**Hand-over after customer visit: servo motor for robot arms**

The customer supplies axis drive sets to builders of industrial robot arms. They have the amplifier and need the motor: an AC servo motor with holding brake, absolute encoder and the reducer's input pinion on its shaft. Builders bolt it on as delivered. Volume is 5,000 a year. Later orders may need other toothing.

**Ratings**
- 750 W, 200 V three-phase; 2.39 N m at 3,000 rpm, 7.1 N m peak, 4,500 rpm at most
- Amplifier current: 4.1 A continuous, 13.9 A peak
- Shaft load: 392 N radial, 35 mm in front of the mounting face, and 147 N axial towards the motor; bearing life 20,000 h at 3,000 rpm
- Brake: holds 3.5 N m with power off, for holding only; 24 V, 0.6 A available
- Encoder: 4,096 positions a turn; turns still counted with power off; the cabinet has a 3.6 V battery; 5 V supply, RS-422 signals

**Must fit**
- Flange 120 mm square, spigot 110 h7, four M8 screws on a 145 mm circle, put in from the motor side
- Pinion: 12 teeth, module 0.9, shift +0.3, 20°, full teeth over 15 mm, tip 95 mm in front of the face; it drives two or three planets
- From 10 mm in front of the face, nothing on the shaft over 25 mm diameter

**Room and surroundings**
- At most 160 mm behind the face, inside the flange's outline; rigid cable outlets up to 100 mm from the axis
- At most 7 kg
- 40 °C air, bolted to the arm's aluminium casting; IP55 except shaft and plugs; reducer grease at the front
- Two cable tails of at least 0.6 m, with the customer's 6-way and 15-way plugs

We machine, grind, cut gears, wind and assemble in house. Regular suppliers cover castings, forgings, extrusions, pressings, mouldings, sintered parts, boards, heat treatment and finishing.

## Design

**What the arm asks of the shaft**

At 3,000 rpm (314 rad/s), 750 W is 2.39 N m. Three cases size the motor: 7.1 N m peak drive, 392 N of side load 35 mm in front of the face, and 3.5 N m held without power.

**Design decisions**

1. **A short, wide motor.** Torque follows bore squared times stack length. The 120 mm flange takes a 110 mm stator with a 60 mm bore, and 30 mm of stack is then enough. At 22 kPa of air-gap shear it gives 2π × 0.03² × 0.03 × 22,000 = 3.7 N m. A slimmer motor with a 40 mm bore needs 67.5 mm of stack. That makes this layout 178.5 mm long, over the 160 mm limit.

2. **Brake and encoder behind the rear bearing.** The bearing centres lie 11.5 and 60 mm behind the face. The side load puts 392 × 95 / 48.5 = 768 N on the front bearing and 376 N on the rear.
   - The front is a 6205 (14 kN): (14,000/768)³ × 10⁶ / (60 × 3,000) = 34,000 h. The rear 6202 (7.8 kN) reaches about 50,000 h. The front bearing also takes the 147 N axial load; at 147/768 = 0.19 of the radial load, under the limit of about 0.21, it doesn't shorten the life.
   - With the 33 mm brake section in front of the front bearing, that bearing carries 1,035 N and lasts about 14,000 h, which fails.
   - The front bearing is clamped between a lip and the seal plate, through a picked shim, and fixes the shaft axially. The rear one floats under a wave washer, so heat growth does not load the pair.

3. **A separate pinion.** Teeth cut on the shaft need no joint, but the whole 213.5 mm piece would be case-hardening steel, and other toothing would mean another shaft. So a 16MnCr5 pinion is pressed on a 16 mm stub of the C45 shaft and cross-pinned. At 7.1 N m the 5 mm spring pin alone would see 7,100/16 = 444 N at each side. The pinion's rear is 21.5 mm across and the shaft behind it 22 mm.

4. **Twelve slots, eight poles.** Each tooth has its own coil, with short ends.
   - Cogging repeats every 15°, so the magnets lie in two rows offset by 7.5°.
   - Four coils of 55 turns in series should give about 0.64 N m/A. With 50 turns it would be 0.58, and 4.1 A would give 2.38 N m, with nothing left for seal drag. At 4,500 rpm, 55 turns make 0.64/√3 × 471 = 174 V between lines, under the 200 V supply.
   - The wire is 0.83 mm thick over its enamel, so 55 turns take 55 × 0.83² = 38 mm² of the 45 mm² beside each tooth. Rated torque needs 2.39/0.64 = 3.7 A, and the copper loss is 1.1/1.1² = 0.91 of that with 50 turns.
   - Each 8 g magnet pulls outward with 0.008 × 0.027 × 471² = 48 N at that speed. An aramid band holds them and leaves 0.6 mm of air gap. Eight in a row put 8 × 48/(2π × 6) = 10 MPa in it, and aramid in epoxy bears over 1,000 MPa.
   - The yoke is pressed on without a key. At the least fit, 0.015 mm, about 38 MPa holds 120 N m at a friction value of 0.1.

5. **Seats turned after the stator is in.** The stack is shrunk into an aluminium frame, 0.1 mm tight. This stretches the frame, so its front face and both bracket seats (108 and 110.5 mm) are turned afterwards, true to the stack's bore. With frame and stack 100 K warmer, the fit loses about 110 × 10 × 10⁻⁶ × 100 = 0.11 mm of grip, so a 3 mm pin stops the stack from turning. At peak torque the pin carries about 130 N.

6. **Hollow corners.** Four M5 × 90 tie bolts clamp four sections. The body's corners are hollowed 18.5 mm deep, so the M8 screws and their tool pass along the motor.

7. **A brake with two friction faces.** Six springs press with 216 N on a lined disc of 33 mm mean radius. With a friction value of 0.3, one face holds 2.1 N m, too little; two hold 4.3 N m. The disc must then float, so it slides on a toothed hub. The coil takes 11.5 W, or 0.48 A at 24 V.

8. **Optical position, magnetic turn count.** Twelve code tracks and a clear one on a glass disc give 4,096 positions. At 21 mm radius one step is 2π × 21/4,096 = 0.032 mm, so the tracks are centred within 0.01 mm. A geared turn counter needs no battery, but it adds wheels that wear. The cabinet has a battery, so a ring magnet and a sensor on the board are to count turns; the sensor is still to be added. Axial load moves the disc away from its grating and cannot close the 0.5 mm gap.

9. **Grease, dust and water each get a barrier.**
   - A 32 × 45 × 6 lip seal on a ground C45 collar stops reducer grease. Hardening of the collar's track isn't in the model yet and must be specified before release.
   - A 10 × 17 × 3 seal keeps brake dust out of the encoder.
   - O-rings close two body joints. The third takes liquid gasket, because the motor leads cross it.
   - The lead box straddles that joint on a soft sponge gasket. Its screws clamp on metal pads, which also earth it.
   - The power cable leaves through an M16 gland, the encoder cable through a clamped rubber bush with a tie inside.

**Making 5,000 a year**

- Housing sections, seal plate, cover and lead box: die-cast A380. They have draft (0.7° on the long sections), cored holes, and 0.5 mm of stock on the main turned faces.
- Laminations: 60 a motor, 300,000 a year, from a progressive die.
- Brake plate, armature and disc: stamped; the first two are ground flat.
- Shaft, collar, yoke and magnet body: turned; the bearing seats and seal track are ground.
- Pinion and brake hub: turned and hobbed.
- Stator insulators and encoder base: injection-moulded.
- Bought: bearings, seals, magnets, wound brake coil, optics, screws, gland, plugs.

**Assembly, from the flange backwards**

1. Wind and pot the stator, shrink the frame over it, pin it, turn the seats.
2. Build the rotor, balance it with putty in the yoke's end recesses, and press it into the front bearing in its bracket.
3. Press on collar and pinion; drill, ream and pin the pinion joint; fit the seal plate.
4. Guide the stator over the rotor; add wave washer and rear bracket.
5. Fit the brake hub. Slide on the housing with the complete brake, leading its wires through the rear bracket, and tighten the tie bolts.
6. Centre the encoder base, set the code disc to a 0.5 mm feeler, fit the board.
7. Plug in the encoder cable with the cover held aside. A loop of cores under the roof gives the slack.
8. Join the power leads, close the lead box, store the commutation zero at final test.

Service: once the motor is off the reducer, seal plate and lip seal slide off over the pinion. To reach the brake, the encoder must come off and be set again.

**Check against the brief**

| Target | Verdict |
|---|---|
| 2.39 N m at 4.1 A | To be tested; 0.64 × 4.1 = 2.62 N m, which leaves 0.23 N m for seal drag and other losses |
| 7.1 N m peak | To be tested; 0.64 × 13.9 = 8.9 N m before saturation |
| 4,500 rpm on 200 V | To be tested under load; 174 V estimated, and the winding's own voltage drop adds to it |
| Shaft loads, 20,000 h | Met: about 34,000 h at the worse bearing |
| Hold 3.5 N m | 4.3 N m calculated; friction value to be tested |
| Brake supply 0.6 A | Met: 0.48 A; release when hot to be tested |
| 4,096 positions, turns counted with power off, 5 V, RS-422 | Missed so far: optics, turn magnet and plug are provided, but the board's circuit, with turn sensor, battery changeover and RS-422 drivers, is still to be designed and tested, and the model doesn't have it |
| Flange, spigot, M8 circle | Met: 120 mm square, 110 h7, four 10 mm holes on 145 mm; 9.8 mm beside each screw's axis takes an M8 washer of 8 mm radius |
| Pinion | Met: 12 teeth, module 0.9, shift +0.3, 20°; tip at 95 mm, full teeth over 16 mm |
| Shaft within 25 mm | Met: 22 mm |
| 160 mm behind the face, inside the flange's outline | Met: 141 mm, body 120 mm square |
| Outlets within 100 mm of the axis | Met: 86.6 mm at the gland |
| 7 kg | 6.2 kg estimated; to be weighed |
| IP55 | To be tested |
| 40 °C at full rating | To be tested on the arm's casting |
| Tails of 0.6 m with 6-way and 15-way plugs | Met: about 0.7 m power, 1.1 m encoder |

**Trade-offs I accept, and one open point**

- The pinion must drive at least two planets, whose side loads cancel. A single mesh at rated torque pushes with 2,390/(5.4 × cos 20°) = 471 N, far beyond the 35 mm point, and overloads the shaft rating.
- Heat leaves mainly through the flange. On a small bare plate the motor must run below its rating, and there is no temperature sensor. Only the amplifier's overload trip guards the winding. This stays open: the trip's setting must be worked out from the heat test and agreed with the customer, or a sensor added.
- Pinion and shaft are reamed as a pair, so a new pinion needs its hole matched again.

design.py (build123d, millimetres) builds the pieces and their assembly, and ends with product, the parts list, where each made piece names the folder of its shop programs. Part 1 of 3:

FILE: design.py
"""Flat AC servo motor, 750 W, with holding brake, absolute encoder and the input pinion of a robot's reducer.

Round pieces are built about Z, which points to the motor's rear, with Y up.
A size that ends in _AT is a distance behind the flange's mounting face.
"""
from functools import cache
from math import acos, cos, degrees, pi, radians, sin, tan

from build123d import *


# Mounting face, the servo flange of 120 square: spigot 110 h7, four holes for M8 on 145
FLANGE, FLANGE_T, FLANGE_R = 120, 10, 4
SPIGOT_D, SPIGOT_H = 110, 3.5
MOUNT_PCD, MOUNT_D = 145, 10
WASHER_SEAT_D, MOAT, MOAT_RIM = 16.6, 2.5, 1.7  # behind each ear a flat seat for an M8 washer, ISO 7089, and a cored moat round it

# Body: a square with hollow corners, in four sections on four tie bolts
HOLLOW, HOLLOW_R, EDGE_R = 41.5, 8, 3
FRAME_AT, BRACKET_AT, HOUSING_AT, HOUSING_END = 15.5, 60.5, 67.5, 100.5
FRAME_L, BRACKET_L, HOUSING_L = BRACKET_AT - FRAME_AT, HOUSING_AT - BRACKET_AT, HOUSING_END - HOUSING_AT
TIE_PCD, TIE_ANGLE = 128, 33
TIE_L, TIE_HEAD_AT, TIE_SINK_D = 90, 91.5, 9.5
CORED_D, LOBE_WALL, LOBE_END, LOBE_SHORT = 7.6, 2.4, 39, 28.5  # cored holes and pockets beside each corner
REGISTER_D, REGISTER_ID, REGISTER_L = 108, 102, 5.5
REAR_PILOT_D, PILOT_SEAT_L = 110.5, 3  # the frame centres both brackets in H6/js6, on seats that are turned after the stator is shrunk in
GROOVE_D, GROOVE_W, GROOVE_FROM = 105.7, 2, 1.5  # for an O-ring 105 x 1.5
DOWEL_D, DOWEL_PLAY, DOWEL_R, DOWEL_ANGLE = 3, 0.2, 58.5, 44  # a dowel clocks each section to the next
DOWEL_PROUD, DOWEL_TIGHT, FRONT_DOWEL_L = 3.5, 0.02, 8

# Fits and allowances
SLIP, PRESS, SHRINK, BEARING_FIT = 0.04, 0.03, 0.1, 0.006  # on the diameter; the last is the middle of k5
LEAD_IN = 0.5
STOCK = 0.5  # on the machined faces of castings
DRAFT, LONG_DRAFT, CORE_DRAFT = 1.5, 0.7, 2  # the long sections taper by half a millimetre
CLEARANCE = {3: 3.4, 4: 4.5, 5: 5.5}
PITCH = {3: 0.5, 4: 0.7, 5: 0.8, 16: 1.5}
GASKET_T, GASKET_GAP = 1, 0.8  # free, as drawn, and squeezed
PAD_D = 6.6  # under each screw beside a gasket, so that it clamps metal on metal

# Seal plate and collar
RECESS_D, PLATE_AT = 78, 1.5
PLATE_D, PLATE_T, PLATE_PCD, PLATE_HOLE = 74, 3, 68, 33.5
CROWN_D, CROWN_TOP_D, CROWN_H, DISH_D, DISH = 57, 51, 2, 40, 0.4
PLATE_SINK_D, PLATE_SINK = 7, 1
PLATE_SCREWS = [90, 210, 330]
COLLAR_D, COLLAR_AT = 32, -5.3
SEAL_D, SEAL_W, SEAL_AT = 45, 6, -2.3
FACE_RING_D, FACE_CORD, FACE_GROOVE_W, FACE_GROOVE = 56, 1.8, 2.5, 1.4

# Bearings: bore, outside, width, outside of the inner ring
FRONT_BEARING, FRONT_BEARING_AT = (25, 52, 15, 33.6), 4  # 6205
REAR_BEARING, REAR_BEARING_AT = (15, 35, 11, 21.4), 54.5  # 6202
SHIM_ID, SHIM_T, WAVE_GAP = 42, 0.2, 1.8  # the seal plate clamps the front outer ring through a shim; a wave washer preloads the rear one
CREEP_GROOVE_D, CREEP_CORD = 37.5, 1.5  # an O-ring keeps the floating rear ring from creeping in its seat
FRONT_LIP_D, FRONT_BOSS_D, FRONT_BOSS_END, REAR_LIP_D, REAR_BOSS_D = 46, 58.6, 21, 22, 43
RIB_W, RIB_END, RIBS = 3, 13, 6

# Shaft and pinion. The pinion is the sun of the reducer's first stage: it drives two or three planets, whose side loads cancel
TIP_AT, SLEEVE_END, SLEEVE_STEP, CONE_FROM, CONE_TO = -95, -22, -34.5, -68.5, -64.5
SLEEVE_D, SLEEVE_BACK_D = 20.5, 21.5
MODULE, TEETH, SHIFT, TEETH_L, HOB_D = 0.9, 12, 0.3, 16.5, 25  # beyond TEETH_L the gaps fade into the shank on the hob's arc
PINION_D = 12.8  # the tips are shortened by a fifth of the module
CENTRE_D, CENTRE_L = 4, 8
PIN_D, PIN_L, PIN_AT, SHAFT_CLOCK = 5, 20, -37.5, 30
NECK_D, NECK_GROOVE_D, NECK_GROOVE_W, COLLAR_SEAT_D, COLLAR_SEAT_AT = 22, 21, 1.5, 23, -8
STUB_D, STUB_AT, STUB_R, SOCKET_L, SOCKET_MOUTH = 16, -48, 1, 29, 1.2
SHOULDER_D, YOKE_SEAT_D, STEP_D, HUB_SEAT_D, TAIL_D = 31, 28, 20, 12, 10
TAIL_AT, SHAFT_END, TAIL_FLAT, TAIL_FLAT_L = 86, 118.5, 0.5, 6
HUB_KEY = (4, 4, 10, 2.5, 1.8)  # DIN 6885 A: width, height, length, depth in shaft and in hub
CLIP_GROOVE_D, CLIP_GROOVE_W = 11.5, 1.1  # DIN 471 for a shaft of 12

# Stator and rotor: twelve slots, eight poles
STACK_AT, LAMINATION_T, LAMINATIONS = 22, 0.5, 60
STACK_L = LAMINATION_T * LAMINATIONS
STATOR_D, STATOR_BORE, SLOTS = 110, 60, 12
TOOTH_W, SLOT_FROM, SLOT_TO, SLOT_MOUTH = 8.6, 31.5, 47.5, 3
LINER_T, CHEEK_T, CHEEK_D, RIM_H, GUARD_H = 1.4, 1.4, 101, 7, 5
WIRE_D, COIL_START_R, COIL_END_R, NEEDLE_LANE = 0.75, 45.5, 34.5, 2.6
LOCK_D, LOCK_L, LOCK_AT, LOCK_SLOT_W, LOCK_SLOT_R = 3, 6, 51, 3.3, 53  # the pin that keeps the stack from turning in a hot frame
BOARD_T, RING_ID, RING_OD = 1.6, 63, 101
RING_AT = STACK_AT + STACK_L + RIM_H
PHASE_PADS = {"U": 78, "V": 86, "W": 99}  # angles on the circle of the coils' starts
YOKE_D, MAGNET_T, MAGNET_ARC, POLES, SKEW, BAND_T = 50, 4, 38, 8, 7.5, 0.4
BALANCE_D, BALANCE_L = 44, 1.5  # a recess for balancing putty in each end of the yoke

# Spring-applied brake
BRAKE_D, BRAKE_BORE, BRAKE_L, BRAKE_END, BRAKE_PILOT, BRAKE_PLAY = 100, 26, 15.5, 97, 2, 0.15
BRAKE_AT = BRAKE_END - BRAKE_L
WINDING_ID, WINDING_OD, WINDING_L = 54, 78, 11.5
BRAKE_PCD, BRAKE_FIX_PCD, BRAKE_SCREWS, NOTCH_W = 89, 40, [30, 150, 270], 7.4
SPRINGS, SPRING_D, SPRING_WIRE, SPRING_COILS, SPRING_FREE, POCKET_D, POCKET_L = 6, 6, 0.9, 6, 16.6, 6.4, 12
AIR_GAP, ARMATURE_T, ARMATURE_ID, BACKING_T, BACKING_ID = 0.3, 3.8, 36, 2.8, 50
DISC_D, DISC_T, LINING_ID, LINING_T = 78, 1.5, 54, 1
ARMATURE_AT = BRAKE_AT - AIR_GAP - ARMATURE_T
DISC_AT = ARMATURE_AT - LINING_T - DISC_T
BACKING_AT = DISC_AT - LINING_T - BACKING_T
SPACER_D, SPACER_L = 7, BRAKE_AT - BACKING_AT - BACKING_T
SPLINE_MODULE, SPLINE_TEETH, SPLINE_PLAY = 1.5, 18, 0.2
SPLINE_D = SPLINE_MODULE * (SPLINE_TEETH + 2)
HUB_AT, HUB_L, SPLINE_L, HUB_END_D = 70.5, 13, 7.5, 19  # behind SPLINE_L the hub is a cone that leads the disc onto its teeth
LEAD_WAY_W, LEAD_WAY_H, WINDOW_R, WINDOW_D = 3, 9, 45.5, 7  # the brake leads' way
TUBE_D, TUBE_WALL, TUBE_L, TUBE_SEAT_D, TUBE_SEAT = 5, 0.75, 20, 5.1, 4  # the tube that takes them past armature and disc

# Encoder
DECK_AT, DECK_BORE, DECK_BOSS_D, DECK_BOSS_H = 105, 13, 22, 2.5
DUST_SEAL_D, DUST_SEAL_W = 17, 3  # it keeps the brake's dust out of the encoder
LIP_ID, LIP_D, LIP_H = 70.4, 77.6, 3  # a ring on the deck, which guides the base inside and the cover outside
FOOT_D, BASE_D, BASE_T, BASE_H, BASE_PCD, BASE_SCREWS = 70, 64, 2, 16, 48, [15, 165]
GAUGE_D, GAUGE_H, KEY_SLOT_W = 22, 4, 6  # the base's bore for the centring cone, and its slot for the hexagon key
POST_PCD, POST_D, POST_HOLE, POSTS = 62, 7.5, 3.5, [90, 210, 330]
PEG_D, PEG_HOLE, PEG_SLOT, PEG_POST_D = 2, 2.1, 3, 4  # two pegs locate the board on the base
TRACK_R, TRACK_ANGLE = 21, 270  # the middle of twelve code tracks and one clear track, on a pitch of 0.6
LED_D, LED_CHIP = 4.7, 0.8  # its can, and the chip's height over the flange
LENS_D, LENS_T, LENS_EDGE, LENS_FOCUS, LENS_CLEAR, BARREL_D = 10, 5.8, 1.9, 4.2, 9, 13.4  # the focus lies before the flat face
LENS_AT = DECK_AT + LED_CHIP + LENS_FOCUS
GRATING_D, GRATING_T, GRATING_AT, READ_GAP = 13, 0.5, 116, 0.5
CODE_D, CODE_ID, CODE_T, CODE_PLAY = 52, 16, 1, 0.4  # the play leaves room to centre the disc, and for the hub to grow
CODE_AT = GRATING_AT + GRATING_T + READ_GAP
CARRIER_AT, CARRIER_END, CARRIER_D, CARRIER_FLANGE_D, CARRIER_FLANGE_T, SET_SCREW_AT = 109, 120, 20, 26, 2, 112
TURN_MAGNET_D, TURN_MAGNET_T = 22, 2
ARRAY = (10, 12, 2)
BOARD_D, BOARD_AT, SCALLOP_D, SCALLOP_R = 72, DECK_AT + BASE_H, 18, 41.5  # two scallops in its rim clear the cover's bosses
HEADER, HEADER_Y, LED_PADS = (18, 5, 6.5), 16, [(-2, -33.5), (2, -33.5)]
PLUG, PLUG_FLOOR = (16.4, 3.8, 7.5), 1.5
PLUG_AT = BOARD_AT + BOARD_T + PLUG_FLOOR

# Encoder cover and its cable outlet
COVER, COVER_HOLLOW, COVER_HOLLOW_R, COVER_END, COVER_DRAFT = 85, 27, 8, 141, 1
COVER_AT = DECK_AT + GASKET_GAP
COVER_L = COVER_END - COVER_AT
COVER_WALL, EAR_T, EAR_R, COVER_PITCH, COVER_THREAD = 2.5, 5, 6, 67, 5
OUTLET_W, OUTLET_L, OUTLET_T, OUTLET_SEAT = 46, 26, 2, 41.7
OUTLET_AT, BUSH_AT = COVER_END - OUTLET_L / 2, 130.5
OUTLET_PITCH = (33, 16)
BUSH_D, BUSH_H, BUSH_RING_D, BUSH_RING_H, SIGNAL_D = 9.5, 13, 14, 4.2, 7.5
BUSH_BORE, BUSH_FLANGE_D, BUSH_SEAT_D, BUSH_TAIL, TIE_W = 6.9, 17.5, 18.4, 7, 2.5

# Lead box and gland
BOX_W, BOX_L, BOX_H, BOX_SEAT = 38, 20, 11.5, 59.6
BOX_AT = HOUSING_AT - BOX_L / 2
BOX_EAR, BOX_EAR_T = 7, 6
BOX_WALL, BOX_ROOF = 1.6, 4.5
SPONGE_T, SPONGE_GAP = 1.5, 1  # its gasket, free and squeezed: soft enough to bridge the joint under it
BOX_SCREW_X, BOX_SCREW_AT = (BOX_W - BOX_EAR) / 2, HOUSING_AT - BOX_EAR / 2
GLAND_THREAD, GLAND_AF, GLAND_H, POWER_D, POWER_SLEEVE_D = 16, 19, 14.5, 8.5, 9.5
SLOT_W, SLOT_AT, EARTH_X, EARTH_AT, LUG_T, SERRATED_T = 15, 55, 12, 54, 0.8, 0.4

FROM_FLOOR = (Align.CENTER, Align.CENTER, Align.MIN)


# ---------------------------------------------------------------- sketches

def polar(r, angle):
    return r * cos(radians(angle)), r * sin(radians(angle))


def turned(x, y, angle):
    c, s = polar(1, angle)
    return x * c - y * s, x * s + y * c


def slope(length, angle):
    return length * tan(radians(angle))


def level(z):
    return Plane.XY.offset(z)


def outline(points, plane=Plane.XY):
    """A polygon on the plane; a third number rounds that corner."""
    with BuildSketch(plane) as sketch:
        Polygon(*[p[:2] for p in points], align=None)
        for x, y, *radius in points:
            if radius and radius[0]:
                fillet(sketch.vertices().sort_by_distance((x, y, 0))[0], radius[0])
    return sketch.sketch


def half_section(points):
    """Points (radius, z) of a section that is revolved about Z."""
    return outline(points, Plane.XZ)


def turned_away(contour, side, end):
    """The section that the lathe takes off: all between a contour, the radius "side" and the level "end"."""
    return half_section([*contour, (side, contour[-1][1]), (side, end), (contour[0][0], end)])


def ring(inside, outside, z=0):
    with BuildSketch(level(z)) as sketch:
        Circle(outside / 2)
        Circle(inside / 2, mode=Mode.SUBTRACT)
    return sketch.sketch


def cross_plan(width, hollow, hollow_r, edge_r):
    """Corners of a square whose own corners are hollowed out."""
    corner = [(width / 2, hollow, edge_r), (hollow, hollow, hollow_r), (hollow, width / 2, edge_r)]
    return [(*turned(x, y, a), r) for a in (0, 90, 180, 270) for x, y, r in corner]


def bore(d, depth, sink=0):
    """A hole that goes from the origin toward -Z, its mouth chamfered by sink."""
    mouth = [(d / 2 + sink, 0), (d / 2, -sink)] if sink else [(d / 2, 0)]
    with BuildPart() as hole:
        revolve(half_section([(0, 0), *mouth, (d / 2, -depth), (0, -depth)]), Axis.Z)
    return hole.part


def tapped(d, depth):
    """A blind thread from the origin toward -Z, drilled three pitches deeper."""
    core, drilled = (d - PITCH[d]) / 2, depth + 3 * PITCH[d]
    with BuildPart() as hole:
        revolve(half_section([(0, 0), (d / 2, 0), (d / 2, -depth), (core, -depth), (core, -drilled), (0, -drilled - slope(core, 20))]), Axis.Z)
    return hole.part


def drilled(d, depth):
    """A chamfered blind hole from the origin toward -Z, which ends in the drill's point."""
    with BuildPart() as hole:
        revolve(half_section([(0, 0), *mouth(d, 0, -1, 0.3), (d / 2, -depth), (0, -depth - slope(d / 2, 31))]), Axis.Z)
    return hole.part


def core_pin(d, depth, taper=CORE_DRAFT):
    """A tapered cored hole from the origin toward -Z."""
    return Solid.make_cone(d / 2, d / 2 - slope(depth, taper), depth, Plane(origin=(0, 0, 0), z_dir=(0, 0, -1)))


def gasket_pad(height):
    """A pad that stands from the origin toward -Z, as high as a squeezed gasket."""
    return core_pin(PAD_D, height, 5)


def from_rear(places, z):
    return [Location((x, y, z)) for x, y in places]


def from_front(places, z):
    return [Location((x, y, z), (180, 0, 0)) for x, y in places]


def from_top(places, y):
    return [Location((x, y, z), (-90, 0, 0)) for x, z in places]


def tooth_gap(module, teeth, shift=0, play=0):
    """One gap of a 20 degree involute wheel, on +X: its right flank from the root outward, as points."""
    pitch_r, angle = module * teeth / 2, radians(20)
    base_r, tip_r = pitch_r * cos(angle), pitch_r + module * (1.1 + shift)
    root_r = pitch_r - module * (1.25 - shift)
    half = (pi / 2 - 2 * shift * tan(angle) - play / module) / teeth - (tan(angle) - angle)
    start_r = max(base_r, root_r + 0.3 * module)
    radii = [start_r + (tip_r - start_r) * k / 5 for k in range(6)]
    flank = [polar(r, degrees(half + tan(acos(base_r / r)) - acos(base_r / r))) for r in radii]
    return [polar(root_r, degrees(half) * 0.7), *flank]


def gap_section(flank, z=0):
    """The gap between a flank and its mirror image."""
    other = [(x, -y) for x, y in flank]
    with BuildSketch(level(z)) as sketch:
        with BuildLine():
            Polyline(flank[1], flank[0], other[0], other[1])
            Spline(*other[1:])
            Polyline(other[-1], (1.1 * flank[-1][0], 0), flank[-1])
            Spline(*flank[1:])
        make_face()
    return sketch.sketch


# ---------------------------------------------------------------- places and contours

BODY_PLAN = cross_plan(FLANGE, HOLLOW, HOLLOW_R, EDGE_R)
COVER_PLAN = cross_plan(COVER, COVER_HOLLOW, COVER_HOLLOW_R, EDGE_R)
MOUNT_HOLES = [polar(MOUNT_PCD / 2, 45 + a) for a in range(0, 360, 90)]
TIE_HOLES = [polar(TIE_PCD / 2, TIE_ANGLE + a) for a in range(0, 360, 90)]
LIGHT_HOLES = [(y, x) for x, y in TIE_HOLES]
DOWEL = polar(DOWEL_R, DOWEL_ANGLE)
CORNER_CORES, CORNER_CORE_D = [polar(58.3, 38.5 + a) for a in range(0, 360, 90)], 4.4
PLATE_HOLES = [polar(PLATE_PCD / 2, a) for a in PLATE_SCREWS]
SPACER_HOLES = [polar(BRAKE_PCD / 2, a) for a in BRAKE_SCREWS]
SPRING_HOLES = [polar(BRAKE_PCD / 2, k * 360 / SPRINGS) for k in range(SPRINGS)]
BRAKE_HOLES = [polar(BRAKE_FIX_PCD / 2, a + 60) for a in BRAKE_SCREWS]
POST_HOLES = [polar(POST_PCD / 2, a) for a in POSTS]
BASE_HOLES = [polar(BASE_PCD / 2, a) for a in BASE_SCREWS]
PEGS = [(-POST_PCD / 2, 0), (POST_PCD / 2, 0)]
COVER_HOLES = [turned(COVER_PITCH / 2, COVER_PITCH / 2, a) for a in range(0, 360, 90)]
OUTLET_HOLES = [(i * OUTLET_PITCH[0] / 2, j * OUTLET_PITCH[1] / 2) for i, j in ((1, 1), (-1, 1), (-1, -1), (1, -1))]
TOOTH_ANGLES = [k * 360 / SLOTS for k in range(SLOTS)]
CLEAR_R = MOUNT_PCD / 2 + 12  # outside every corner


def lobe_cores(z, depth, tie_end=LOBE_END, inner=57.2, angle=27, tip_r=1.7):
    """Eight three-cornered pockets between the bore and the flats, from the level z; those at the tie bolts end at tie_end.."""
    x, (c, s) = FLANGE / 2 - LOBE_WALL, polar(1, angle)
    plans = [[(x, (inner - x * c) / s, tip_r), (x, end, 2.5), ((inner - end * s) / c, end, 2.5)] for end in (tie_end, LOBE_END)]
    with BuildPart() as cores:
        for plan in (plans[0], [(v, u, r) for u, v, r in plans[1][::-1]]):
            with BuildPart(mode=Mode.PRIVATE) as core:
                extrude(outline(plan, level(z)), depth)
                draft(core.faces().filter_by(Plane.XY, reverse=True), level(z), CORE_DRAFT if depth > 0 else -CORE_DRAFT)
            with PolarLocations(0, 4):
                add(core.part)
    return cores.part


def register(z, play=0):
    """The contour of a register that rises from the joint face at z toward the rear."""
    r, end = (REGISTER_D - play) / 2, z + REGISTER_L
    return [(REGISTER_ID / 2 - 1, end), (r - LEAD_IN, end), (r, end - LEAD_IN), (r, z)]


def register_groove(z):
    r, start = REGISTER_D / 2, z + GROOVE_FROM
    return half_section([(GROOVE_D / 2, start), (r, start), (r, start + GROOVE_W), (GROOVE_D / 2, start + GROOVE_W)])


def mouth(d, z, way=1, size=LEAD_IN):
    """The lead-in of a bore that goes from the face at z toward the rear (way 1) or the front (-1)."""
    return [(d / 2 + size, z), (d / 2, z + way * size)]


def nose(d, z, way=1, size=LEAD_IN):
    """The lead-in of a shaft that begins at z and goes toward the rear (way 1) or the front (-1)."""
    return [(d / 2 - size, z), (d / 2, z + way * size)]


# ---------------------------------------------------------------- housing

FRONT_SEAT_END = FRONT_BEARING_AT + FRONT_BEARING[2]
FRONT_SPIGOT = [*nose(SPIGOT_D, -SPIGOT_H), (SPIGOT_D / 2, 0)]
FRONT_BORE = [*mouth(RECESS_D, -SPIGOT_H), (RECESS_D / 2, PLATE_AT), *mouth(FRONT_BEARING[1], PLATE_AT), (FRONT_BEARING[1] / 2, FRONT_SEAT_END), (FRONT_LIP_D / 2 - 1, FRONT_SEAT_END)]
PLATE_THREAD, DOWEL_SEAT, DOWEL_SOCKET = 7, FRONT_DOWEL_L - DOWEL_PROUD + 1, DOWEL_PROUD + 1


@cache
def cast_front_bracket():
    """Flange, spigot, ribbed web and bearing boss; the die parts at the mounting face."""
    spigot, recess, seat, boss = SPIGOT_D / 2, RECESS_D / 2, FRONT_BEARING[1] / 2, FRONT_BOSS_D / 2
    inside, outside, end, web = REGISTER_ID / 2, REGISTER_D / 2, FRAME_AT + REGISTER_L + STOCK, PLATE_AT + 4
    with BuildPart() as casting:
        with BuildSketch(level(-STOCK)):
            RectangleRounded(FLANGE, FLANGE, FLANGE_R)
        extrude(amount=FLANGE_T + STOCK, taper=DRAFT)
        extrude(outline(BODY_PLAN, level(-STOCK)), FRAME_AT + 2 * STOCK, taper=DRAFT)
        Cylinder(inside + 1, 2 * end, mode=Mode.SUBTRACT)
        revolve(half_section([
            (spigot + 0.6, -STOCK), (spigot + 0.3, -SPIGOT_H), (recess - 0.3, -SPIGOT_H), (recess - 0.7, PLATE_AT - STOCK, 0.8),
            (seat - 0.25, PLATE_AT - STOCK), (seat - 0.85, FRONT_SEAT_END - STOCK, 0.8), (FRONT_LIP_D / 2, FRONT_SEAT_END - STOCK),
            (FRONT_LIP_D / 2 + 0.2, FRONT_BOSS_END), (boss, FRONT_BOSS_END, 1), (boss + 0.8, web, 1.5), (recess + 2, web, 2),
            (recess + 5, PLATE_AT, 1.5), (inside - 0.9, PLATE_AT, 1.5), (inside, end), (outside + 0.3, end), (outside + 0.6, FRAME_AT + STOCK)]), Axis.Z)
        # Ribs, three of them with a boss for the seal plate's screws
        with BuildSketch(level(PLATE_AT)):
            with PolarLocations((boss + inside + 1) / 2, RIBS, PLATE_SCREWS[0]):
                Rectangle(inside - boss + 3, RIB_W + 1)
            with PolarLocations(PLATE_PCD / 2 - 1.5, len(PLATE_SCREWS), PLATE_SCREWS[0]):
                RectangleRounded(12, 9, 3)
        extrude(amount=RIB_END - PLATE_AT, taper=3)
        with Locations(*from_rear(MOUNT_HOLES, FLANGE_T)):
            add(core_pin(MOUNT_D - 0.3, FLANGE_T + STOCK, 3), mode=Mode.SUBTRACT)
        # Cored pockets along each side
        with BuildPart(mode=Mode.PRIVATE) as pocket:
            with BuildSketch(level(FRAME_AT + STOCK)) as plan:
                Polygon((0, -LOBE_END), (FLANGE / 2 - 2, -LOBE_END), (FLANGE / 2 - 2, LOBE_SHORT + 1), (0, LOBE_SHORT + 1), align=None)
                Circle(outside + 1, mode=Mode.SUBTRACT)
                fillet(plan.vertices(), 1.5)
            extrude(amount=-FLANGE_T - 2)
            draft(pocket.faces().filter_by(Plane.XY, reverse=True), level(FRAME_AT + STOCK), -CORE_DRAFT)
        with PolarLocations(0, 4):
            add(pocket.part, mode=Mode.SUBTRACT)
        with Locations(*from_rear(CORNER_CORES, FRAME_AT + STOCK)):
            add(core_pin(CORNER_CORE_D, FRAME_AT - 2), mode=Mode.SUBTRACT)
        with BuildPart(mode=Mode.PRIVATE) as moat:
            rim = FLANGE / 2 - MOAT_RIM
            with BuildSketch(level(FLANGE_T)) as plan:
                add(outline([(HOLLOW, HOLLOW, HOLLOW_R), (rim, HOLLOW), (rim, rim, HOLLOW_R), (HOLLOW, rim)]))
                with Locations(MOUNT_HOLES[0]):
                    Circle(WASHER_SEAT_D / 2, mode=Mode.SUBTRACT)
                fillet([v for v in plan.vertices() if max(v.X, v.Y) > rim - 0.01], 0.8)
            extrude(amount=-MOAT)
            draft(moat.faces().filter_by(Plane.XY, reverse=True), level(FLANGE_T), -3)
        with PolarLocations(0, 4):
            add(moat.part, mode=Mode.SUBTRACT)
        with Locations(*from_rear(TIE_HOLES, FRAME_AT + STOCK)):
            add(core_pin(3.9, FRAME_AT - 2, 2.5), mode=Mode.SUBTRACT)
    return casting.part


def make_front_bracket():
    with BuildPart() as bracket:
        add(cast_front_bracket())
        revolve(turned_away(FRONT_SPIGOT, CLEAR_R, -SPIGOT_H - 1), Axis.Z, mode=Mode.SUBTRACT)
        revolve(turned_away(FRONT_BORE, 0, -SPIGOT_H - 1), Axis.Z, mode=Mode.SUBTRACT)
        revolve(turned_away(register(FRAME_AT), CLEAR_R, FRAME_AT + REGISTER_L + 1), Axis.Z, mode=Mode.SUBTRACT)
        revolve(register_groove(FRAME_AT), Axis.Z, mode=Mode.SUBTRACT)
        groove_d = FACE_RING_D + FACE_CORD
        extrude(ring(groove_d - FACE_GROOVE_W, groove_d + FACE_GROOVE_W, PLATE_AT), FACE_GROOVE, mode=Mode.SUBTRACT)
        with Locations(*from_front(MOUNT_HOLES, 0)):
            add(bore(MOUNT_D, FLANGE_T, 0.3), mode=Mode.SUBTRACT)
        with Locations(*from_front(TIE_HOLES, 0)):
            add(bore(5, FRAME_AT, LEAD_IN), mode=Mode.SUBTRACT)
        with Locations(*from_front(PLATE_HOLES, PLATE_AT)):
            add(tapped(3, PLATE_THREAD), mode=Mode.SUBTRACT)
        with Locations((*DOWEL, FRAME_AT)):
            add(drilled(DOWEL_D - DOWEL_TIGHT, DOWEL_SEAT), mode=Mode.SUBTRACT)
    return bracket.part


FRAME_STEP = STACK_AT - FRAME_AT
PILOT_SEAT = [*mouth(REAR_PILOT_D, FRAME_L, -1), (REAR_PILOT_D / 2, FRAME_L - PILOT_SEAT_L), (STATOR_D / 2, FRAME_L - PILOT_SEAT_L - LEAD_IN)]
STATOR_SEAT = [(STATOR_D / 2, FRAME_STEP), (REGISTER_D / 2, FRAME_STEP)]
FRAME_BORE = [*PILOT_SEAT, *STATOR_SEAT, *mouth(REGISTER_D, 0)[::-1]]
SEAT_W, SEAT_FROM = BOX_W + 2, BOX_AT - BOX_L / 2 - 0.5  # the flat under the lead box


@cache
def cast_frame():
    """A tube of the body's section; the die parts at its rear end, and the cores meet halfway."""
    front, rear, middle = -STOCK, FRAME_L + STOCK, FRAME_L / 2
    with BuildPart() as casting:
        extrude(outline(BODY_PLAN, level(rear)), front - rear, taper=LONG_DRAFT)
        revolve(half_section([(0, front), (REGISTER_D / 2 - 0.25, front), (REGISTER_D / 2 - 0.55, FRAME_STEP + STOCK), (STATOR_D / 2 - 1.2, FRAME_STEP + STOCK),
                              (STATOR_D / 2 - 0.25, rear), (0, rear)]), Axis.Z, mode=Mode.SUBTRACT)
        add(lobe_cores(front, middle - front), mode=Mode.SUBTRACT)
        add(lobe_cores(rear, middle - rear), mode=Mode.SUBTRACT)
    return casting.part


def make_frame():
    with BuildPart() as frame:
        add(cast_frame())
        split(bisect_by=level(0), keep=Keep.TOP)
        split(bisect_by=level(FRAME_L), keep=Keep.BOTTOM)
        revolve(half_section([(0, FRAME_L), *FRAME_BORE, (0, 0)]), Axis.Z, mode=Mode.SUBTRACT)
        with BuildSketch(Plane.XZ.offset(-BOX_SEAT)):
            with Locations((0, SEAT_FROM - FRAME_AT)):
                RectangleRounded(SEAT_W, 2 * BOX_L, 3, align=(Align.CENTER, Align.MIN))
        extrude(amount=-1, mode=Mode.SUBTRACT)
        # Slot for the leads, thread for the earth screw and hole for the stack's pin
        with BuildSketch(Plane.XZ.offset(-BOX_SEAT)):
            with Locations((0, SLOT_AT - FRAME_AT)):
                RectangleRounded(SLOT_W, BOX_L, 3.5, align=(Align.CENTER, Align.MIN))
        extrude(amount=7, mode=Mode.SUBTRACT)
        with Locations(*from_top([(EARTH_X, EARTH_AT - FRAME_AT)], BOX_SEAT)):
            add(bore(3, 8), mode=Mode.SUBTRACT)
        with Locations(*from_top([(0, LOCK_AT - FRAME_AT)], BOX_SEAT)):
            add(bore(LOCK_D - DOWEL_TIGHT, LOCK_L), mode=Mode.SUBTRACT)
        with Locations(*from_front([DOWEL], 0), *from_rear([DOWEL], FRAME_L)):
            add(drilled(DOWEL_D + DOWEL_PLAY, DOWEL_SOCKET), mode=Mode.SUBTRACT)
    return frame.part


REAR_BOSS_FROM = REAR_BEARING_AT - 0.5 - BRACKET_AT
REAR_SEAT_END = REAR_BEARING_AT + REAR_BEARING[2] + WAVE_GAP - BRACKET_AT
REAR_PILOT_L, REAR_PILOT_ID, REAR_WEB = 2.5, 104, 3.5
REAR_PILOT = [(REAR_PILOT_ID / 2 - 1, -REAR_PILOT_L), *nose(REAR_PILOT_D, -REAR_PILOT_L), (REAR_PILOT_D / 2, 0)]
REAR_BORE = [*mouth(REAR_BEARING[1], REAR_BOSS_FROM), (REAR_BEARING[1] / 2, REAR_SEAT_END), (REAR_LIP_D / 2 - 1, REAR_SEAT_END)]
CREEP_AT = REAR_BEARING_AT + REAR_BEARING[2] / 2
BOX_HOLES = [(x, BOX_SCREW_AT - BRACKET_AT) for x in (-BOX_SCREW_X, BOX_SCREW_X)]
BOX_THREAD = 6


def lead_notch():
    """The way of the motor's leads through the rear bracket's pilot."""
    with BuildPart() as notch:
        with BuildSketch(level(-REAR_PILOT_L - STOCK)):
            with Locations((0, STATOR_D / 2 + 1)):
                Rectangle(SLOT_W, 16)
        extrude(amount=REAR_WEB + REAR_PILOT_L + STOCK, taper=4)
    return notch.part


@cache
def cast_rear_bracket():
    """A plate with the rear bearing's boss and a register on each side; the die parts at its front face."""
    seat, boss, pilot, inside, outside = REAR_BEARING[1] / 2, REAR_BOSS_D / 2, REAR_PILOT_D / 2, REGISTER_ID / 2, REGISTER_D / 2
    face, end, lip, start = BRACKET_L + STOCK, BRACKET_L + REGISTER_L + STOCK, REAR_SEAT_END + 2.2, -REAR_PILOT_L - STOCK
    with BuildPart() as casting:
        extrude(outline(BODY_PLAN, level(-STOCK)), BRACKET_L + 2 * STOCK, taper=DRAFT)
        Cylinder(inside + 2, 2 * end, mode=Mode.SUBTRACT)
        revolve(half_section([
            (pilot + 0.6, -STOCK), (pilot + 0.3, start), (REAR_PILOT_ID / 2, start), (REAR_PILOT_ID / 2 - 0.5, REAR_WEB, 1), (boss + 0.6, REAR_WEB, 1.5),
            (boss, REAR_BOSS_FROM, 1), (seat - 0.25, REAR_BOSS_FROM), (seat - 0.8, REAR_SEAT_END - STOCK, 0.8), (REAR_LIP_D / 2, REAR_SEAT_END - STOCK),
            (REAR_LIP_D / 2 + 0.3, lip), (boss - 1, lip, 1), (boss + 1, BRACKET_L - 0.5, 1.5), (inside - 0.5, BRACKET_L - 0.5, 1), (inside, end),
            (outside + 0.3, end), (outside + 0.6, face)]), Axis.Z)
        add(lead_notch(), mode=Mode.SUBTRACT)
        with Locations((0, WINDOW_R, BRACKET_L)):  # window for the brake's leads
            add(core_pin(WINDOW_D + 0.6, BRACKET_L - REAR_WEB, 5), mode=Mode.SUBTRACT)
        with Locations(*from_rear(TIE_HOLES, face)):
            add(core_pin(CORED_D - 1, face + STOCK, 3.5), mode=Mode.SUBTRACT)
        with Locations(*from_rear(LIGHT_HOLES, face)):
            add(core_pin(CORED_D - 1, BRACKET_L - 2, 4), mode=Mode.SUBTRACT)
    return casting.part


def make_rear_bracket():
    with BuildPart() as bracket:
        add(cast_rear_bracket())
        revolve(turned_away(REAR_PILOT, CLEAR_R, -REAR_PILOT_L - 1), Axis.Z, mode=Mode.SUBTRACT)
        revolve(turned_away(REAR_BORE, 0, REAR_BOSS_FROM - 1), Axis.Z, mode=Mode.SUBTRACT)
        revolve(turned_away(register(BRACKET_L, SLIP), CLEAR_R, BRACKET_L + REGISTER_L + 1), Axis.Z, mode=Mode.SUBTRACT)
        revolve(register_groove(BRACKET_L), Axis.Z, mode=Mode.SUBTRACT)
        extrude(ring(REAR_LIP_D, CREEP_GROOVE_D, CREEP_AT - BRACKET_AT), GROOVE_W / 2, both=True, mode=Mode.SUBTRACT)
        with Locations((*DOWEL, BRACKET_L)):
            add(bore(DOWEL_D - DOWEL_TIGHT, BRACKET_L, 0.3), mode=Mode.SUBTRACT)
        with Locations((0, BOX_SEAT + 1, BRACKET_L / 2)):
            Box(SEAT_W, 2, BRACKET_L, mode=Mode.SUBTRACT)
        with Locations(*from_top(BOX_HOLES, BOX_SEAT)):
            add(tapped(3, BOX_THREAD), mode=Mode.SUBTRACT)
    return bracket.part


HOUSING_FLOOR, DECK = BRAKE_END - HOUSING_AT, DECK_AT - HOUSING_AT
HOUSING_BORE = [*mouth(REGISTER_D, 0), (REGISTER_D / 2, REGISTER_L + 0.5), (REGISTER_D / 2 - 1.5, REGISTER_L + 2)]
HOUSING_SEAT = [(BRAKE_D / 2 + 1, HOUSING_FLOOR - BRAKE_PILOT - 1), (BRAKE_D / 2, HOUSING_FLOOR - BRAKE_PILOT), (BRAKE_D / 2, HOUSING_FLOOR), (DECK_BORE / 2 - 1, HOUSING_FLOOR)]
DUST_SEAT = [*mouth(DUST_SEAL_D, HOUSING_FLOOR, 1, 0.3), (DUST_SEAL_D / 2, HOUSING_FLOOR + DUST_SEAL_W + 0.3), (DECK_BORE / 2 - 1, HOUSING_FLOOR + DUST_SEAL_W + 0.3)]
HOUSING_DECK = [(LIP_ID / 2 - 1, DECK + LIP_H), *nose(LIP_D, DECK + LIP_H, -1, 1.5), (LIP_D / 2, DECK)]
BASE_SEAT = [*mouth(LIP_ID, DECK + LIP_H, -1), (LIP_ID / 2, DECK), (BASE_PCD / 2 - 5, DECK)]


@cache
def cast_brake_housing():
    """A cup of the body's section, with a raised deck for the encoder and its cover; the die parts at its open end."""
    inside, floor, deck = REGISTER_D / 2 - 0.25, HOUSING_FLOOR - STOCK, DECK + STOCK
    lip, step = deck + LIP_H, DUST_SEAT[-1][1] - STOCK
    with BuildPart() as casting:
        extrude(outline(BODY_PLAN, level(-STOCK)), HOUSING_L + STOCK, taper=LONG_DRAFT)
        # The deck
        with BuildSketch(level(HOUSING_L)):
            RectangleRounded(COVER + 1, COVER + 1, EAR_R + 0.5)
        extrude(amount=deck - HOUSING_L, taper=4)
        revolve(half_section([(0, deck), (LIP_D / 2 + 0.55, deck), (LIP_D / 2 + 0.3, lip), (0, lip)]), Axis.Z)
        revolve(half_section([(0, HOUSING_L + DECK_BOSS_H), (DECK_BOSS_D / 2, HOUSING_L + DECK_BOSS_H), (DECK_BOSS_D / 2 + 0.3, HOUSING_L, 1), (LIP_ID / 2 - 0.8, HOUSING_L, 1),
                              (LIP_ID / 2 - 0.25, lip), (0, lip)]), Axis.Z, mode=Mode.SUBTRACT)
        with BuildSketch(level(HOUSING_L)):
            with Locations(*POST_HOLES):
                Circle(4.5)
            with Locations(*BASE_HOLES):
                Circle(4)
        extrude(amount=deck - HOUSING_L, taper=5)
        revolve(half_section([(0, -STOCK), (inside, -STOCK), (inside - slope(floor, CORE_DRAFT), floor, 1), (DUST_SEAL_D / 2 - 0.3, floor), (DUST_SEAL_D / 2 - 0.6, step),
                              (DECK_BORE / 2, step), (DECK_BORE / 2 + 0.4, deck), (0, deck)]), Axis.Z, mode=Mode.SUBTRACT)
        # Four pads that centre the brake
        with BuildSketch(level(floor + 0.5)):
            with PolarLocations(BRAKE_D / 2 + 1.8, 4):
                Rectangle(5, 8)
        extrude(amount=-BRAKE_PILOT - 0.5, taper=5)
        # Cored holes
        with Locations(*from_front(TIE_HOLES, -STOCK)):
            add(core_pin(CORED_D, TIE_HEAD_AT - HOUSING_AT + 2 * STOCK), mode=Mode.SUBTRACT)
        with Locations(*from_rear(TIE_HOLES, HOUSING_L)):
            add(core_pin(TIE_SINK_D - 0.5, HOUSING_END - TIE_HEAD_AT - STOCK, 3), mode=Mode.SUBTRACT)
        add(lobe_cores(-STOCK, HOUSING_FLOOR - 4, LOBE_SHORT + 0.5, 56, 25, 2.8), mode=Mode.SUBTRACT)
        with Locations(*from_front(CORNER_CORES, -STOCK)):
            add(core_pin(CORNER_CORE_D, 24, DRAFT), mode=Mode.SUBTRACT)
        with Locations(*from_rear([polar(inside + 0.5, 45 + a) for a in range(0, 360, 90)], deck)):
            add(core_pin(4.2, deck - floor - 1.5, 4), mode=Mode.SUBTRACT)
    return casting.part


def make_brake_housing():
    with BuildPart() as housing:
        add(cast_brake_housing())
        split(bisect_by=level(0), keep=Keep.TOP)
        revolve(turned_away(HOUSING_BORE, 0, -1), Axis.Z, mode=Mode.SUBTRACT)
        revolve(turned_away(HOUSING_SEAT, 0, HOUSING_FLOOR - 5), Axis.Z, mode=Mode.SUBTRACT)
        revolve(turned_away(DUST_SEAT, 0, HOUSING_FLOOR - 1), Axis.Z, mode=Mode.SUBTRACT)
        revolve(turned_away(HOUSING_DECK, CLEAR_R, DECK + LIP_H + 1), Axis.Z, mode=Mode.SUBTRACT)
        revolve(turned_away(BASE_SEAT, 0, DECK + LIP_H + 1), Axis.Z, mode=Mode.SUBTRACT)
        with Locations(*from_front([DOWEL], 0)):
            add(drilled(DOWEL_D + DOWEL_PLAY, DOWEL_SOCKET), mode=Mode.SUBTRACT)
        with Locations(*from_rear(TIE_HOLES, HOUSING_L)):
            add(bore(TIE_SINK_D, HOUSING_END - TIE_HEAD_AT), mode=Mode.SUBTRACT)
        with Locations(*from_rear(BRAKE_HOLES, HOUSING_L)):
            add(bore(CLEARANCE[4], HOUSING_L - HOUSING_FLOOR), mode=Mode.SUBTRACT)
        with Locations(*from_rear(POST_HOLES + BASE_HOLES, DECK)):
            add(bore(3, DECK - HOUSING_FLOOR), mode=Mode.SUBTRACT)
        with Locations(*from_rear(COVER_HOLES, DECK)):
            add(tapped(3, COVER_THREAD), mode=Mode.SUBTRACT)
    return housing.part


OUTLET_Z = OUTLET_AT - COVER_AT
OUTLET_FROM = OUTLET_Z - OUTLET_L / 2 - 1
OUTLET_THREADS = [(x, OUTLET_Z + z) for x, z in OUTLET_HOLES]
OUTLET_WALL, OUTLET_THREAD = 5, 4.8


@cache
def cast_cover():
    """A cap with hollow corners and four ears; the die parts at its rim."""
    room = cross_plan(COVER - 2 * COVER_WALL, COVER_HOLLOW - COVER_WALL, COVER_HOLLOW_R + COVER_WALL, 2.5)
    depth = COVER_L - COVER_WALL
    with BuildPart() as casting:
        extrude(outline(COVER_PLAN), COVER_L, taper=COVER_DRAFT)
        fillet(casting.faces().sort_by(Axis.Z)[-1].edges(), 1)
        with BuildSketch():
            RectangleRounded(COVER, COVER, EAR_R)
        extrude(amount=EAR_T, taper=COVER_DRAFT)
        with BuildPart(mode=Mode.SUBTRACT) as hollow:
            extrude(outline(room), depth)
            draft(hollow.faces().filter_by(Plane.XY, reverse=True), Plane.XY, CORE_DRAFT - 0.3)
            fillet(hollow.faces().sort_by(Axis.Z)[-1].edges(), 1)
        # Bosses for the outlet's screws
        with BuildSketch(level(depth + 1)):
            with Locations(*[(x, OUTLET_SEAT - 4.3) for x, _ in OUTLET_HOLES[:2]]):
                RectangleRounded(7.4, 8.8, 2)
        extrude(amount=OUTLET_FROM - depth - 1, taper=CORE_DRAFT)
        with Locations(*COVER_HOLES):
            add(gasket_pad(GASKET_GAP))
        with Locations(*from_rear(COVER_HOLES, EAR_T)):
            add(core_pin(CLEARANCE[3] + 0.6, EAR_T + GASKET_GAP, 3), mode=Mode.SUBTRACT)
    return casting.part


def make_cover():
    with BuildPart() as cover:
        add(cast_cover())
        with Locations((0, OUTLET_SEAT, OUTLET_FROM)):
            Box(COVER, 2, COVER_L, align=(Align.CENTER, Align.MIN, Align.MIN), mode=Mode.SUBTRACT)
        with Locations(*from_top([(0, BUSH_AT - COVER_AT)], OUTLET_SEAT)):
            add(bore(BUSH_D, OUTLET_WALL), mode=Mode.SUBTRACT)
            add(bore(BUSH_SEAT_D, GASKET_GAP), mode=Mode.SUBTRACT)
        with Locations(*from_top(OUTLET_THREADS, OUTLET_SEAT)):
            add(tapped(3, OUTLET_THREAD), mode=Mode.SUBTRACT)
    return cover.part


PAD_HOLE_D, LIP_HOLE_D = PAD_D + 0.8, LIP_D + 0.8


def make_cover_gasket():
    with BuildPart() as gasket:
        with BuildSketch():
            RectangleRounded(COVER, COVER, EAR_R)
            Circle(LIP_HOLE_D / 2, mode=Mode.SUBTRACT)
            with Locations(*COVER_HOLES):
                Circle(PAD_HOLE_D / 2, mode=Mode.SUBTRACT)
        extrude(amount=GASKET_T)
    return gasket.part


PLATE_SPIGOT = FRONT_BEARING_AT - SHIM_T - PLATE_AT
PLATE_BACK = [(SEAL_D / 2 - 1, PLATE_SPIGOT), *nose(FRONT_BEARING[1] - SLIP, PLATE_SPIGOT, -1), ((FRONT_BEARING[1] - SLIP) / 2, 0)]
PLATE_BORE = [*mouth(SEAL_D, PLATE_SPIGOT, -1), (SEAL_D / 2, SEAL_AT - PLATE_AT), (PLATE_HOLE / 2 - 1, SEAL_AT - PLATE_AT)]


@cache
def cast_seal_plate():
    """A stepped disc that holds the lip seal and the front bearing; the die parts at its seat."""
    top, end, seat, floor = -PLATE_T - CROWN_H, PLATE_SPIGOT + STOCK, FRONT_BEARING[1] / 2, SEAL_AT - PLATE_AT + STOCK
    with BuildPart() as casting:
        revolve(half_section([
            (PLATE_D / 2, STOCK), (PLATE_D / 2 - 0.2, -PLATE_T, 0.5), (CROWN_D / 2, -PLATE_T, 1), (CROWN_TOP_D / 2, top, 1.5), (DISH_D / 2, top),
            (DISH_D / 2 - DISH, top + DISH), (PLATE_HOLE / 2 + 0.1, top + DISH), (PLATE_HOLE / 2, floor), (SEAL_D / 2 - 0.75, floor, 0.8),
            (SEAL_D / 2 - 0.3, end), (seat + 0.3, end), (seat + 0.6, STOCK, 0.8)]), Axis.Z)
        # The screws' heads lie in notches that are open to the rim
        with BuildSketch(level(-PLATE_T)):
            with PolarLocations((PLATE_PCD + PLATE_SINK_D) / 2, len(PLATE_SCREWS), PLATE_SCREWS[0]):
                SlotCenterToCenter(PLATE_SINK_D, PLATE_SINK_D)
        extrude(amount=PLATE_SINK, taper=8, mode=Mode.SUBTRACT)
        with Locations(*from_front(PLATE_HOLES, -PLATE_T)):
            add(core_pin(CLEARANCE[3] + 0.5, PLATE_T + STOCK, 4), mode=Mode.SUBTRACT)
    return casting.part


def make_seal_plate():
    with BuildPart() as plate:
        add(cast_seal_plate())
        revolve(turned_away(PLATE_BACK, PLATE_D, PLATE_SPIGOT + 1), Axis.Z, mode=Mode.SUBTRACT)
        revolve(turned_away(PLATE_BORE, 0, PLATE_SPIGOT + 1), Axis.Z, mode=Mode.SUBTRACT)
    return plate.part


# ---------------------------------------------------------------- cable outlets: Z up, Y toward the front

BOX_EARS = [(x, BOX_AT - BOX_SCREW_AT) for x in (-BOX_SCREW_X, BOX_SCREW_X)]


def box_plan(inset, outer_r, inner_r):
    """The lead box seen from above, less its two ears, drawn smaller by inset."""
    x, y = BOX_W / 2 - inset, BOX_L / 2 - inset
    right = [(x - BOX_EAR, -y, outer_r), (x - BOX_EAR, BOX_EAR - y, inner_r), (x, BOX_EAR - y, outer_r), (x, y, outer_r)]
    return right + [(-u, v, r) for u, v, r in right[::-1]]


@cache
def cast_lead_box():
    """An open box with two ears; the die parts at its rim."""
    with BuildPart() as casting:
        extrude(outline(box_plan(0, 1, 3)), BOX_H, taper=DRAFT)
        fillet(casting.faces().sort_by(Axis.Z)[-1].edges(), 0.5)
        with BuildSketch():
            RectangleRounded(BOX_W, BOX_L, 1)
        extrude(amount=BOX_EAR_T, taper=DRAFT)
        with BuildPart(mode=Mode.SUBTRACT) as hollow:
            extrude(outline(box_plan(BOX_WALL, 1.5, 3 + BOX_WALL)), BOX_H - BOX_ROOF)
            draft(hollow.faces().filter_by(Plane.XY, reverse=True), Plane.XY, CORE_DRAFT + 0.5)
            fillet(hollow.faces().sort_by(Axis.Z)[-1].edges(), 0.8)
        with Locations((0, 0, BOX_H)):
            add(core_pin(GLAND_THREAD - 2, BOX_ROOF, 4), mode=Mode.SUBTRACT)
        with Locations(*BOX_EARS):
            add(gasket_pad(SPONGE_GAP))
        with Locations(*from_rear(BOX_EARS, BOX_EAR_T)):
            add(core_pin(CLEARANCE[3] + 0.7, BOX_EAR_T + SPONGE_GAP, 3), mode=Mode.SUBTRACT)
    return casting.part


def make_lead_box():
    with BuildPart() as box:
        add(cast_lead_box())
        with Locations((0, 0, BOX_H)):
            add(bore(GLAND_THREAD, BOX_ROOF + 1), mode=Mode.SUBTRACT)  # M16 x 1.5, EN 60423
    return box.part


BOX_RIM, BOX_WINDOW = box_plan(0, 1, 3), box_plan(3, 1, 4)


def make_box_gasket():
    with BuildPart() as gasket:
        with BuildSketch():
            add(outline(BOX_RIM))
            add(outline(BOX_WINDOW), mode=Mode.SUBTRACT)
        extrude(amount=SPONGE_T)
    return gasket.part

BUSH_PLACE = (0, OUTLET_AT - BUSH_AT)


def make_outlet_plate():
    with BuildPart() as plate:
        with BuildSketch():
            RectangleRounded(OUTLET_W, OUTLET_L, 1)
            with Locations(BUSH_PLACE):
                Circle(BUSH_RING_D / 2, mode=Mode.SUBTRACT)
            with Locations(*OUTLET_HOLES):
                Circle(CLEARANCE[3] / 2, mode=Mode.SUBTRACT)
        extrude(amount=OUTLET_T)
    return plate.part


def make_cable_bush():
    """A rubber sleeve, tight on the cable and in the cover; the outlet plate squeezes its flange, and a tie binds its tail."""
    r = BUSH_D / 2
    with BuildPart() as bush:
        revolve(half_section([(0, -BUSH_TAIL), (r - 0.1, -BUSH_TAIL), (r + 0.15, 0), (BUSH_FLANGE_D / 2, 0), (BUSH_FLANGE_D / 2, GASKET_T), (BUSH_RING_D / 2, GASKET_T),
                              (BUSH_RING_D / 2 - 0.1, BUSH_RING_H, 0.5), (r + 0.2, BUSH_RING_H, 0.5), (r, BUSH_H), (0, BUSH_H)]), Axis.Z)
        Hole(BUSH_BORE / 2)
    return bush.part


# ---------------------------------------------------------------- stator

def slot_plan(inset=0, corner_r=1):
    """The slot between the teeth on 0 and 30 degrees, drawn smaller by inset; its mouth runs into the bore."""
    half = 180 / SLOTS
    low, high, side = SLOT_FROM + inset, SLOT_TO - inset, TOOTH_W / 2 + inset
    lip = SLOT_MOUTH / 2 / cos(radians(half))
    first = [(low - 4, slope(low - 4, half) - lip, 0), (low, slope(low, half) - lip, 0), (low, side, corner_r / 2), (high, side, corner_r)]
    return [*first, (high, slope(high, half), 0), *[(*turned(x, -y, 2 * half), r) for x, y, r in first[::-1]]]


LOCK_SLOT = [(i * LOCK_SLOT_W / 2, y, 0.3) for i, y in ((1, LOCK_SLOT_R), (1, STATOR_D / 2 + 0.5), (-1, STATOR_D / 2 + 0.5), (-1, LOCK_SLOT_R))]


def make_lamination():
    with BuildPart() as lamination:
        with BuildSketch():
            add(ring(STATOR_BORE, STATOR_D + SHRINK))
            add(outline(LOCK_SLOT), mode=Mode.SUBTRACT)
            with PolarLocations(0, SLOTS):
                add(outline(slot_plan()), mode=Mode.SUBTRACT)
        extrude(amount=LAMINATION_T)
    return lamination.part


COIL_FROM, COIL_TO, COIL_SIDE = SLOT_FROM + LINER_T + 0.1, SLOT_TO - LINER_T - 0.1, TOOTH_W / 2 + LINER_T + 0.1


def coil_walls():
    """The rim and the twelve guards between which the coils' ends lie."""
    with BuildPart() as walls:
        revolve(half_section([(CHEEK_D / 2 - 2, CHEEK_T), (CHEEK_D / 2 - 0.3, CHEEK_T), (CHEEK_D / 2 - 0.45, RIM_H), (CHEEK_D / 2 - 1.85, RIM_H)]), Axis.Z)
        with BuildSketch(level(CHEEK_T)):
            with PolarLocations(COIL_FROM - 0.75, SLOTS):
                Rectangle(1.3, 2 * COIL_SIDE + 1)
        extrude(amount=GUARD_H - CHEEK_T, taper=1)
    return walls.part


def make_insulator():
    """An end cheek on Z = 0, with liners that reach halfway into the slots."""
    inner = slot_plan(LINER_T + 0.1, 0)
    liner = [p[:2] for p in slot_plan(0.1, 0)[2:-2]]
    liner = [(*liner[0], 0.8), (*liner[1], 1.2), liner[2], (*liner[3], 1.2), (*liner[4], 0.8)]
    shoes = [(SLOT_FROM + 0.1, inner[1][1] - 0.4), turned(SLOT_FROM + 0.1, 0.4 - inner[1][1], 360 / SLOTS)]
    with BuildPart() as insulator:
        with BuildSketch():
            add(ring(STATOR_BORE + 1.2, CHEEK_D))
            with PolarLocations(0, SLOTS):
                add(outline(inner), mode=Mode.SUBTRACT)
        extrude(amount=CHEEK_T)
        with BuildPart(mode=Mode.PRIVATE) as sleeve:
            extrude(outline([shoes[0], *liner, shoes[1], *[p[:2] for p in inner[-2:0:-1]]]), 0.2 - STACK_L / 2, taper=0.5)
        with PolarLocations(0, SLOTS):
            add(sleeve.part)
        add(coil_walls())
    return insulator.part


def make_coil():
    """The winding of the tooth on +X, about the stack's middle; its start and its end stand up at the rear."""
    reach = STACK_L / 2 + CHEEK_T
    with BuildPart() as coil:
        for x, build in ((COIL_FROM, 2.2), (COIL_TO, 5)):
            side = slope(x, 180 / SLOTS) - NEEDLE_LANE / 2
            with BuildSketch(Plane.YZ.offset(x)):
                RectangleRounded(2 * side, 2 * (reach + build), build - 0.5)
        loft()
        Box(2 * SLOT_TO, 2 * COIL_SIDE, 2 * reach, mode=Mode.SUBTRACT)
        with BuildSketch(level(reach + 1)):
            with Locations((COIL_START_R, 0), (COIL_END_R, 0)):
                Circle(WIRE_D / 2)
        extrude(amount=RIM_H - CHEEK_T + BOARD_T - 0.2)
    return coil.part


def make_potting():
    """Resin that encases the coils' ends and fills the lanes between them, about the stack's middle."""
    half = STACK_L / 2
    with BuildPart() as potting:
        extrude(ring(STATOR_BORE + 1.6, CHEEK_D - 2, -half - RIM_H), STACK_L + 2 * RIM_H)
        with BuildSketch():
            Circle(STATOR_D / 2)
            with PolarLocations(0, SLOTS):
                add(outline(slot_plan(LINER_T + 0.2, 0)), mode=Mode.SUBTRACT)
        extrude(amount=half + CHEEK_T, both=True, mode=Mode.SUBTRACT)
        with Locations(*from_front([(0, 0)], -half), *from_rear([(0, 0)], half)):
            add(coil_walls(), mode=Mode.SUBTRACT)
        with PolarLocations(0, SLOTS):
            add(make_coil(), mode=Mode.SUBTRACT)
    return potting.part


COIL_STARTS = [polar(COIL_START_R, a) for a in TOOTH_ANGLES]
COIL_ENDS = [polar(COIL_END_R, a) for a in TOOTH_ANGLES]
PHASE_HOLES = [polar(COIL_START_R, a) for a in PHASE_PADS.values()]
COIL_HOLE_D, PHASE_HOLE_D = 1.1, 1.4


def make_connection_board():
    with BuildPart() as board:
        with BuildSketch():
            add(ring(RING_ID, RING_OD))
            with Locations(*COIL_STARTS, *COIL_ENDS):
                Circle(COIL_HOLE_D / 2, mode=Mode.SUBTRACT)
            with Locations(*PHASE_HOLES):
                Circle(PHASE_HOLE_D / 2, mode=Mode.SUBTRACT)
        extrude(amount=BOARD_T)
    return board.part


# ---------------------------------------------------------------- rotor

BEARING_SEAT_AT = FRONT_BEARING_AT + 0.3
SHOULDER_AT = FRONT_BEARING_AT + FRONT_BEARING[2]
HUB_KEY_AT, CLIP_AT = HUB_AT + HUB_L / 2, HUB_AT + HUB_L
SHAFT_CENTRE_D = 4
# Steps of the shaft from each end toward its shoulder: diameter, and where it begins
SHAFT_FRONT = [(STUB_D + PRESS, STUB_AT), (NECK_D, SLEEVE_END), (COLLAR_SEAT_D + PRESS, COLLAR_SEAT_AT), (FRONT_BEARING[0] + BEARING_FIT, BEARING_SEAT_AT), (SHOULDER_D, SHOULDER_AT)]
SHAFT_REAR = [(TAIL_D - SLIP / 2, SHAFT_END), (HUB_SEAT_D - SLIP / 2, TAIL_AT), (REAR_BEARING[0] + BEARING_FIT, HUB_AT), (STEP_D, REAR_BEARING_AT), (YOKE_SEAT_D + PRESS, STACK_AT + STACK_L), (SHOULDER_D, STACK_AT + BALANCE_L)]
AS_TURNED = (NECK_D, SHOULDER_D, STEP_D)  # all other steps are ground


def stepped(steps, way, edge=0.3):
    """The contour of a shaft's steps, each with a chamfer; a low step is all chamfer."""
    points = []
    for (d, z), before in zip(steps, [None, *steps]):
        points += [(before[0] / 2, z)] if before else []
        points += [(d / 2, z + way * edge)] if before and d - before[0] < 1.5 else [(d / 2 - edge, z), (d / 2, z + way * edge)]
    return points


def keyway(key, d, z):
    width, _, length, depth, _ = key
    with BuildSketch(Plane.XZ.offset(depth - d / 2)) as sketch:
        with Locations((0, z)):
            SlotOverall(length, width, rotation=90)
    return sketch.sketch


def make_shaft():
    """Its origin lies in the flange's mounting face."""
    front = stepped(SHAFT_FRONT, 1)
    front[2] = (*front[2], STUB_R)  # the stub's root
    with BuildPart() as shaft:
        revolve(half_section([(0, STUB_AT), *front, *stepped(SHAFT_REAR, -1)[::-1], (SHAFT_CENTRE_D / 2, SHAFT_END), (0, SHAFT_END - slope(SHAFT_CENTRE_D / 2, 60))]), Axis.Z)
        extrude(ring(NECK_GROOVE_D, SHOULDER_D, COLLAR_SEAT_AT), -NECK_GROOVE_W, mode=Mode.SUBTRACT)
        extrude(ring(CLIP_GROOVE_D, SHOULDER_D, CLIP_AT), CLIP_GROOVE_W, mode=Mode.SUBTRACT)
        extrude(keyway(HUB_KEY, HUB_SEAT_D, HUB_KEY_AT), -HUB_KEY[1], mode=Mode.SUBTRACT)
        with Locations((0, TAIL_D / 2, SET_SCREW_AT)):
            Box(TAIL_D, 2 * TAIL_FLAT, TAIL_FLAT_L, mode=Mode.SUBTRACT)
        with Locations(Plane.YZ.offset(STUB_D).shift_origin((STUB_D, 0, PIN_AT))):
            Hole(PIN_D / 2, 2 * STUB_D)
    return shaft.part


PINION_L = SLEEVE_END - TIP_AT
SLEEVE_OUTSIDE = [(PINION_D / 2, CONE_FROM - TIP_AT), (SLEEVE_D / 2, CONE_TO - TIP_AT), (SLEEVE_D / 2, SLEEVE_STEP - TIP_AT), (SLEEVE_BACK_D / 2, SLEEVE_STEP - TIP_AT + 0.5), *nose(SLEEVE_BACK_D, PINION_L, -1)[::-1]]
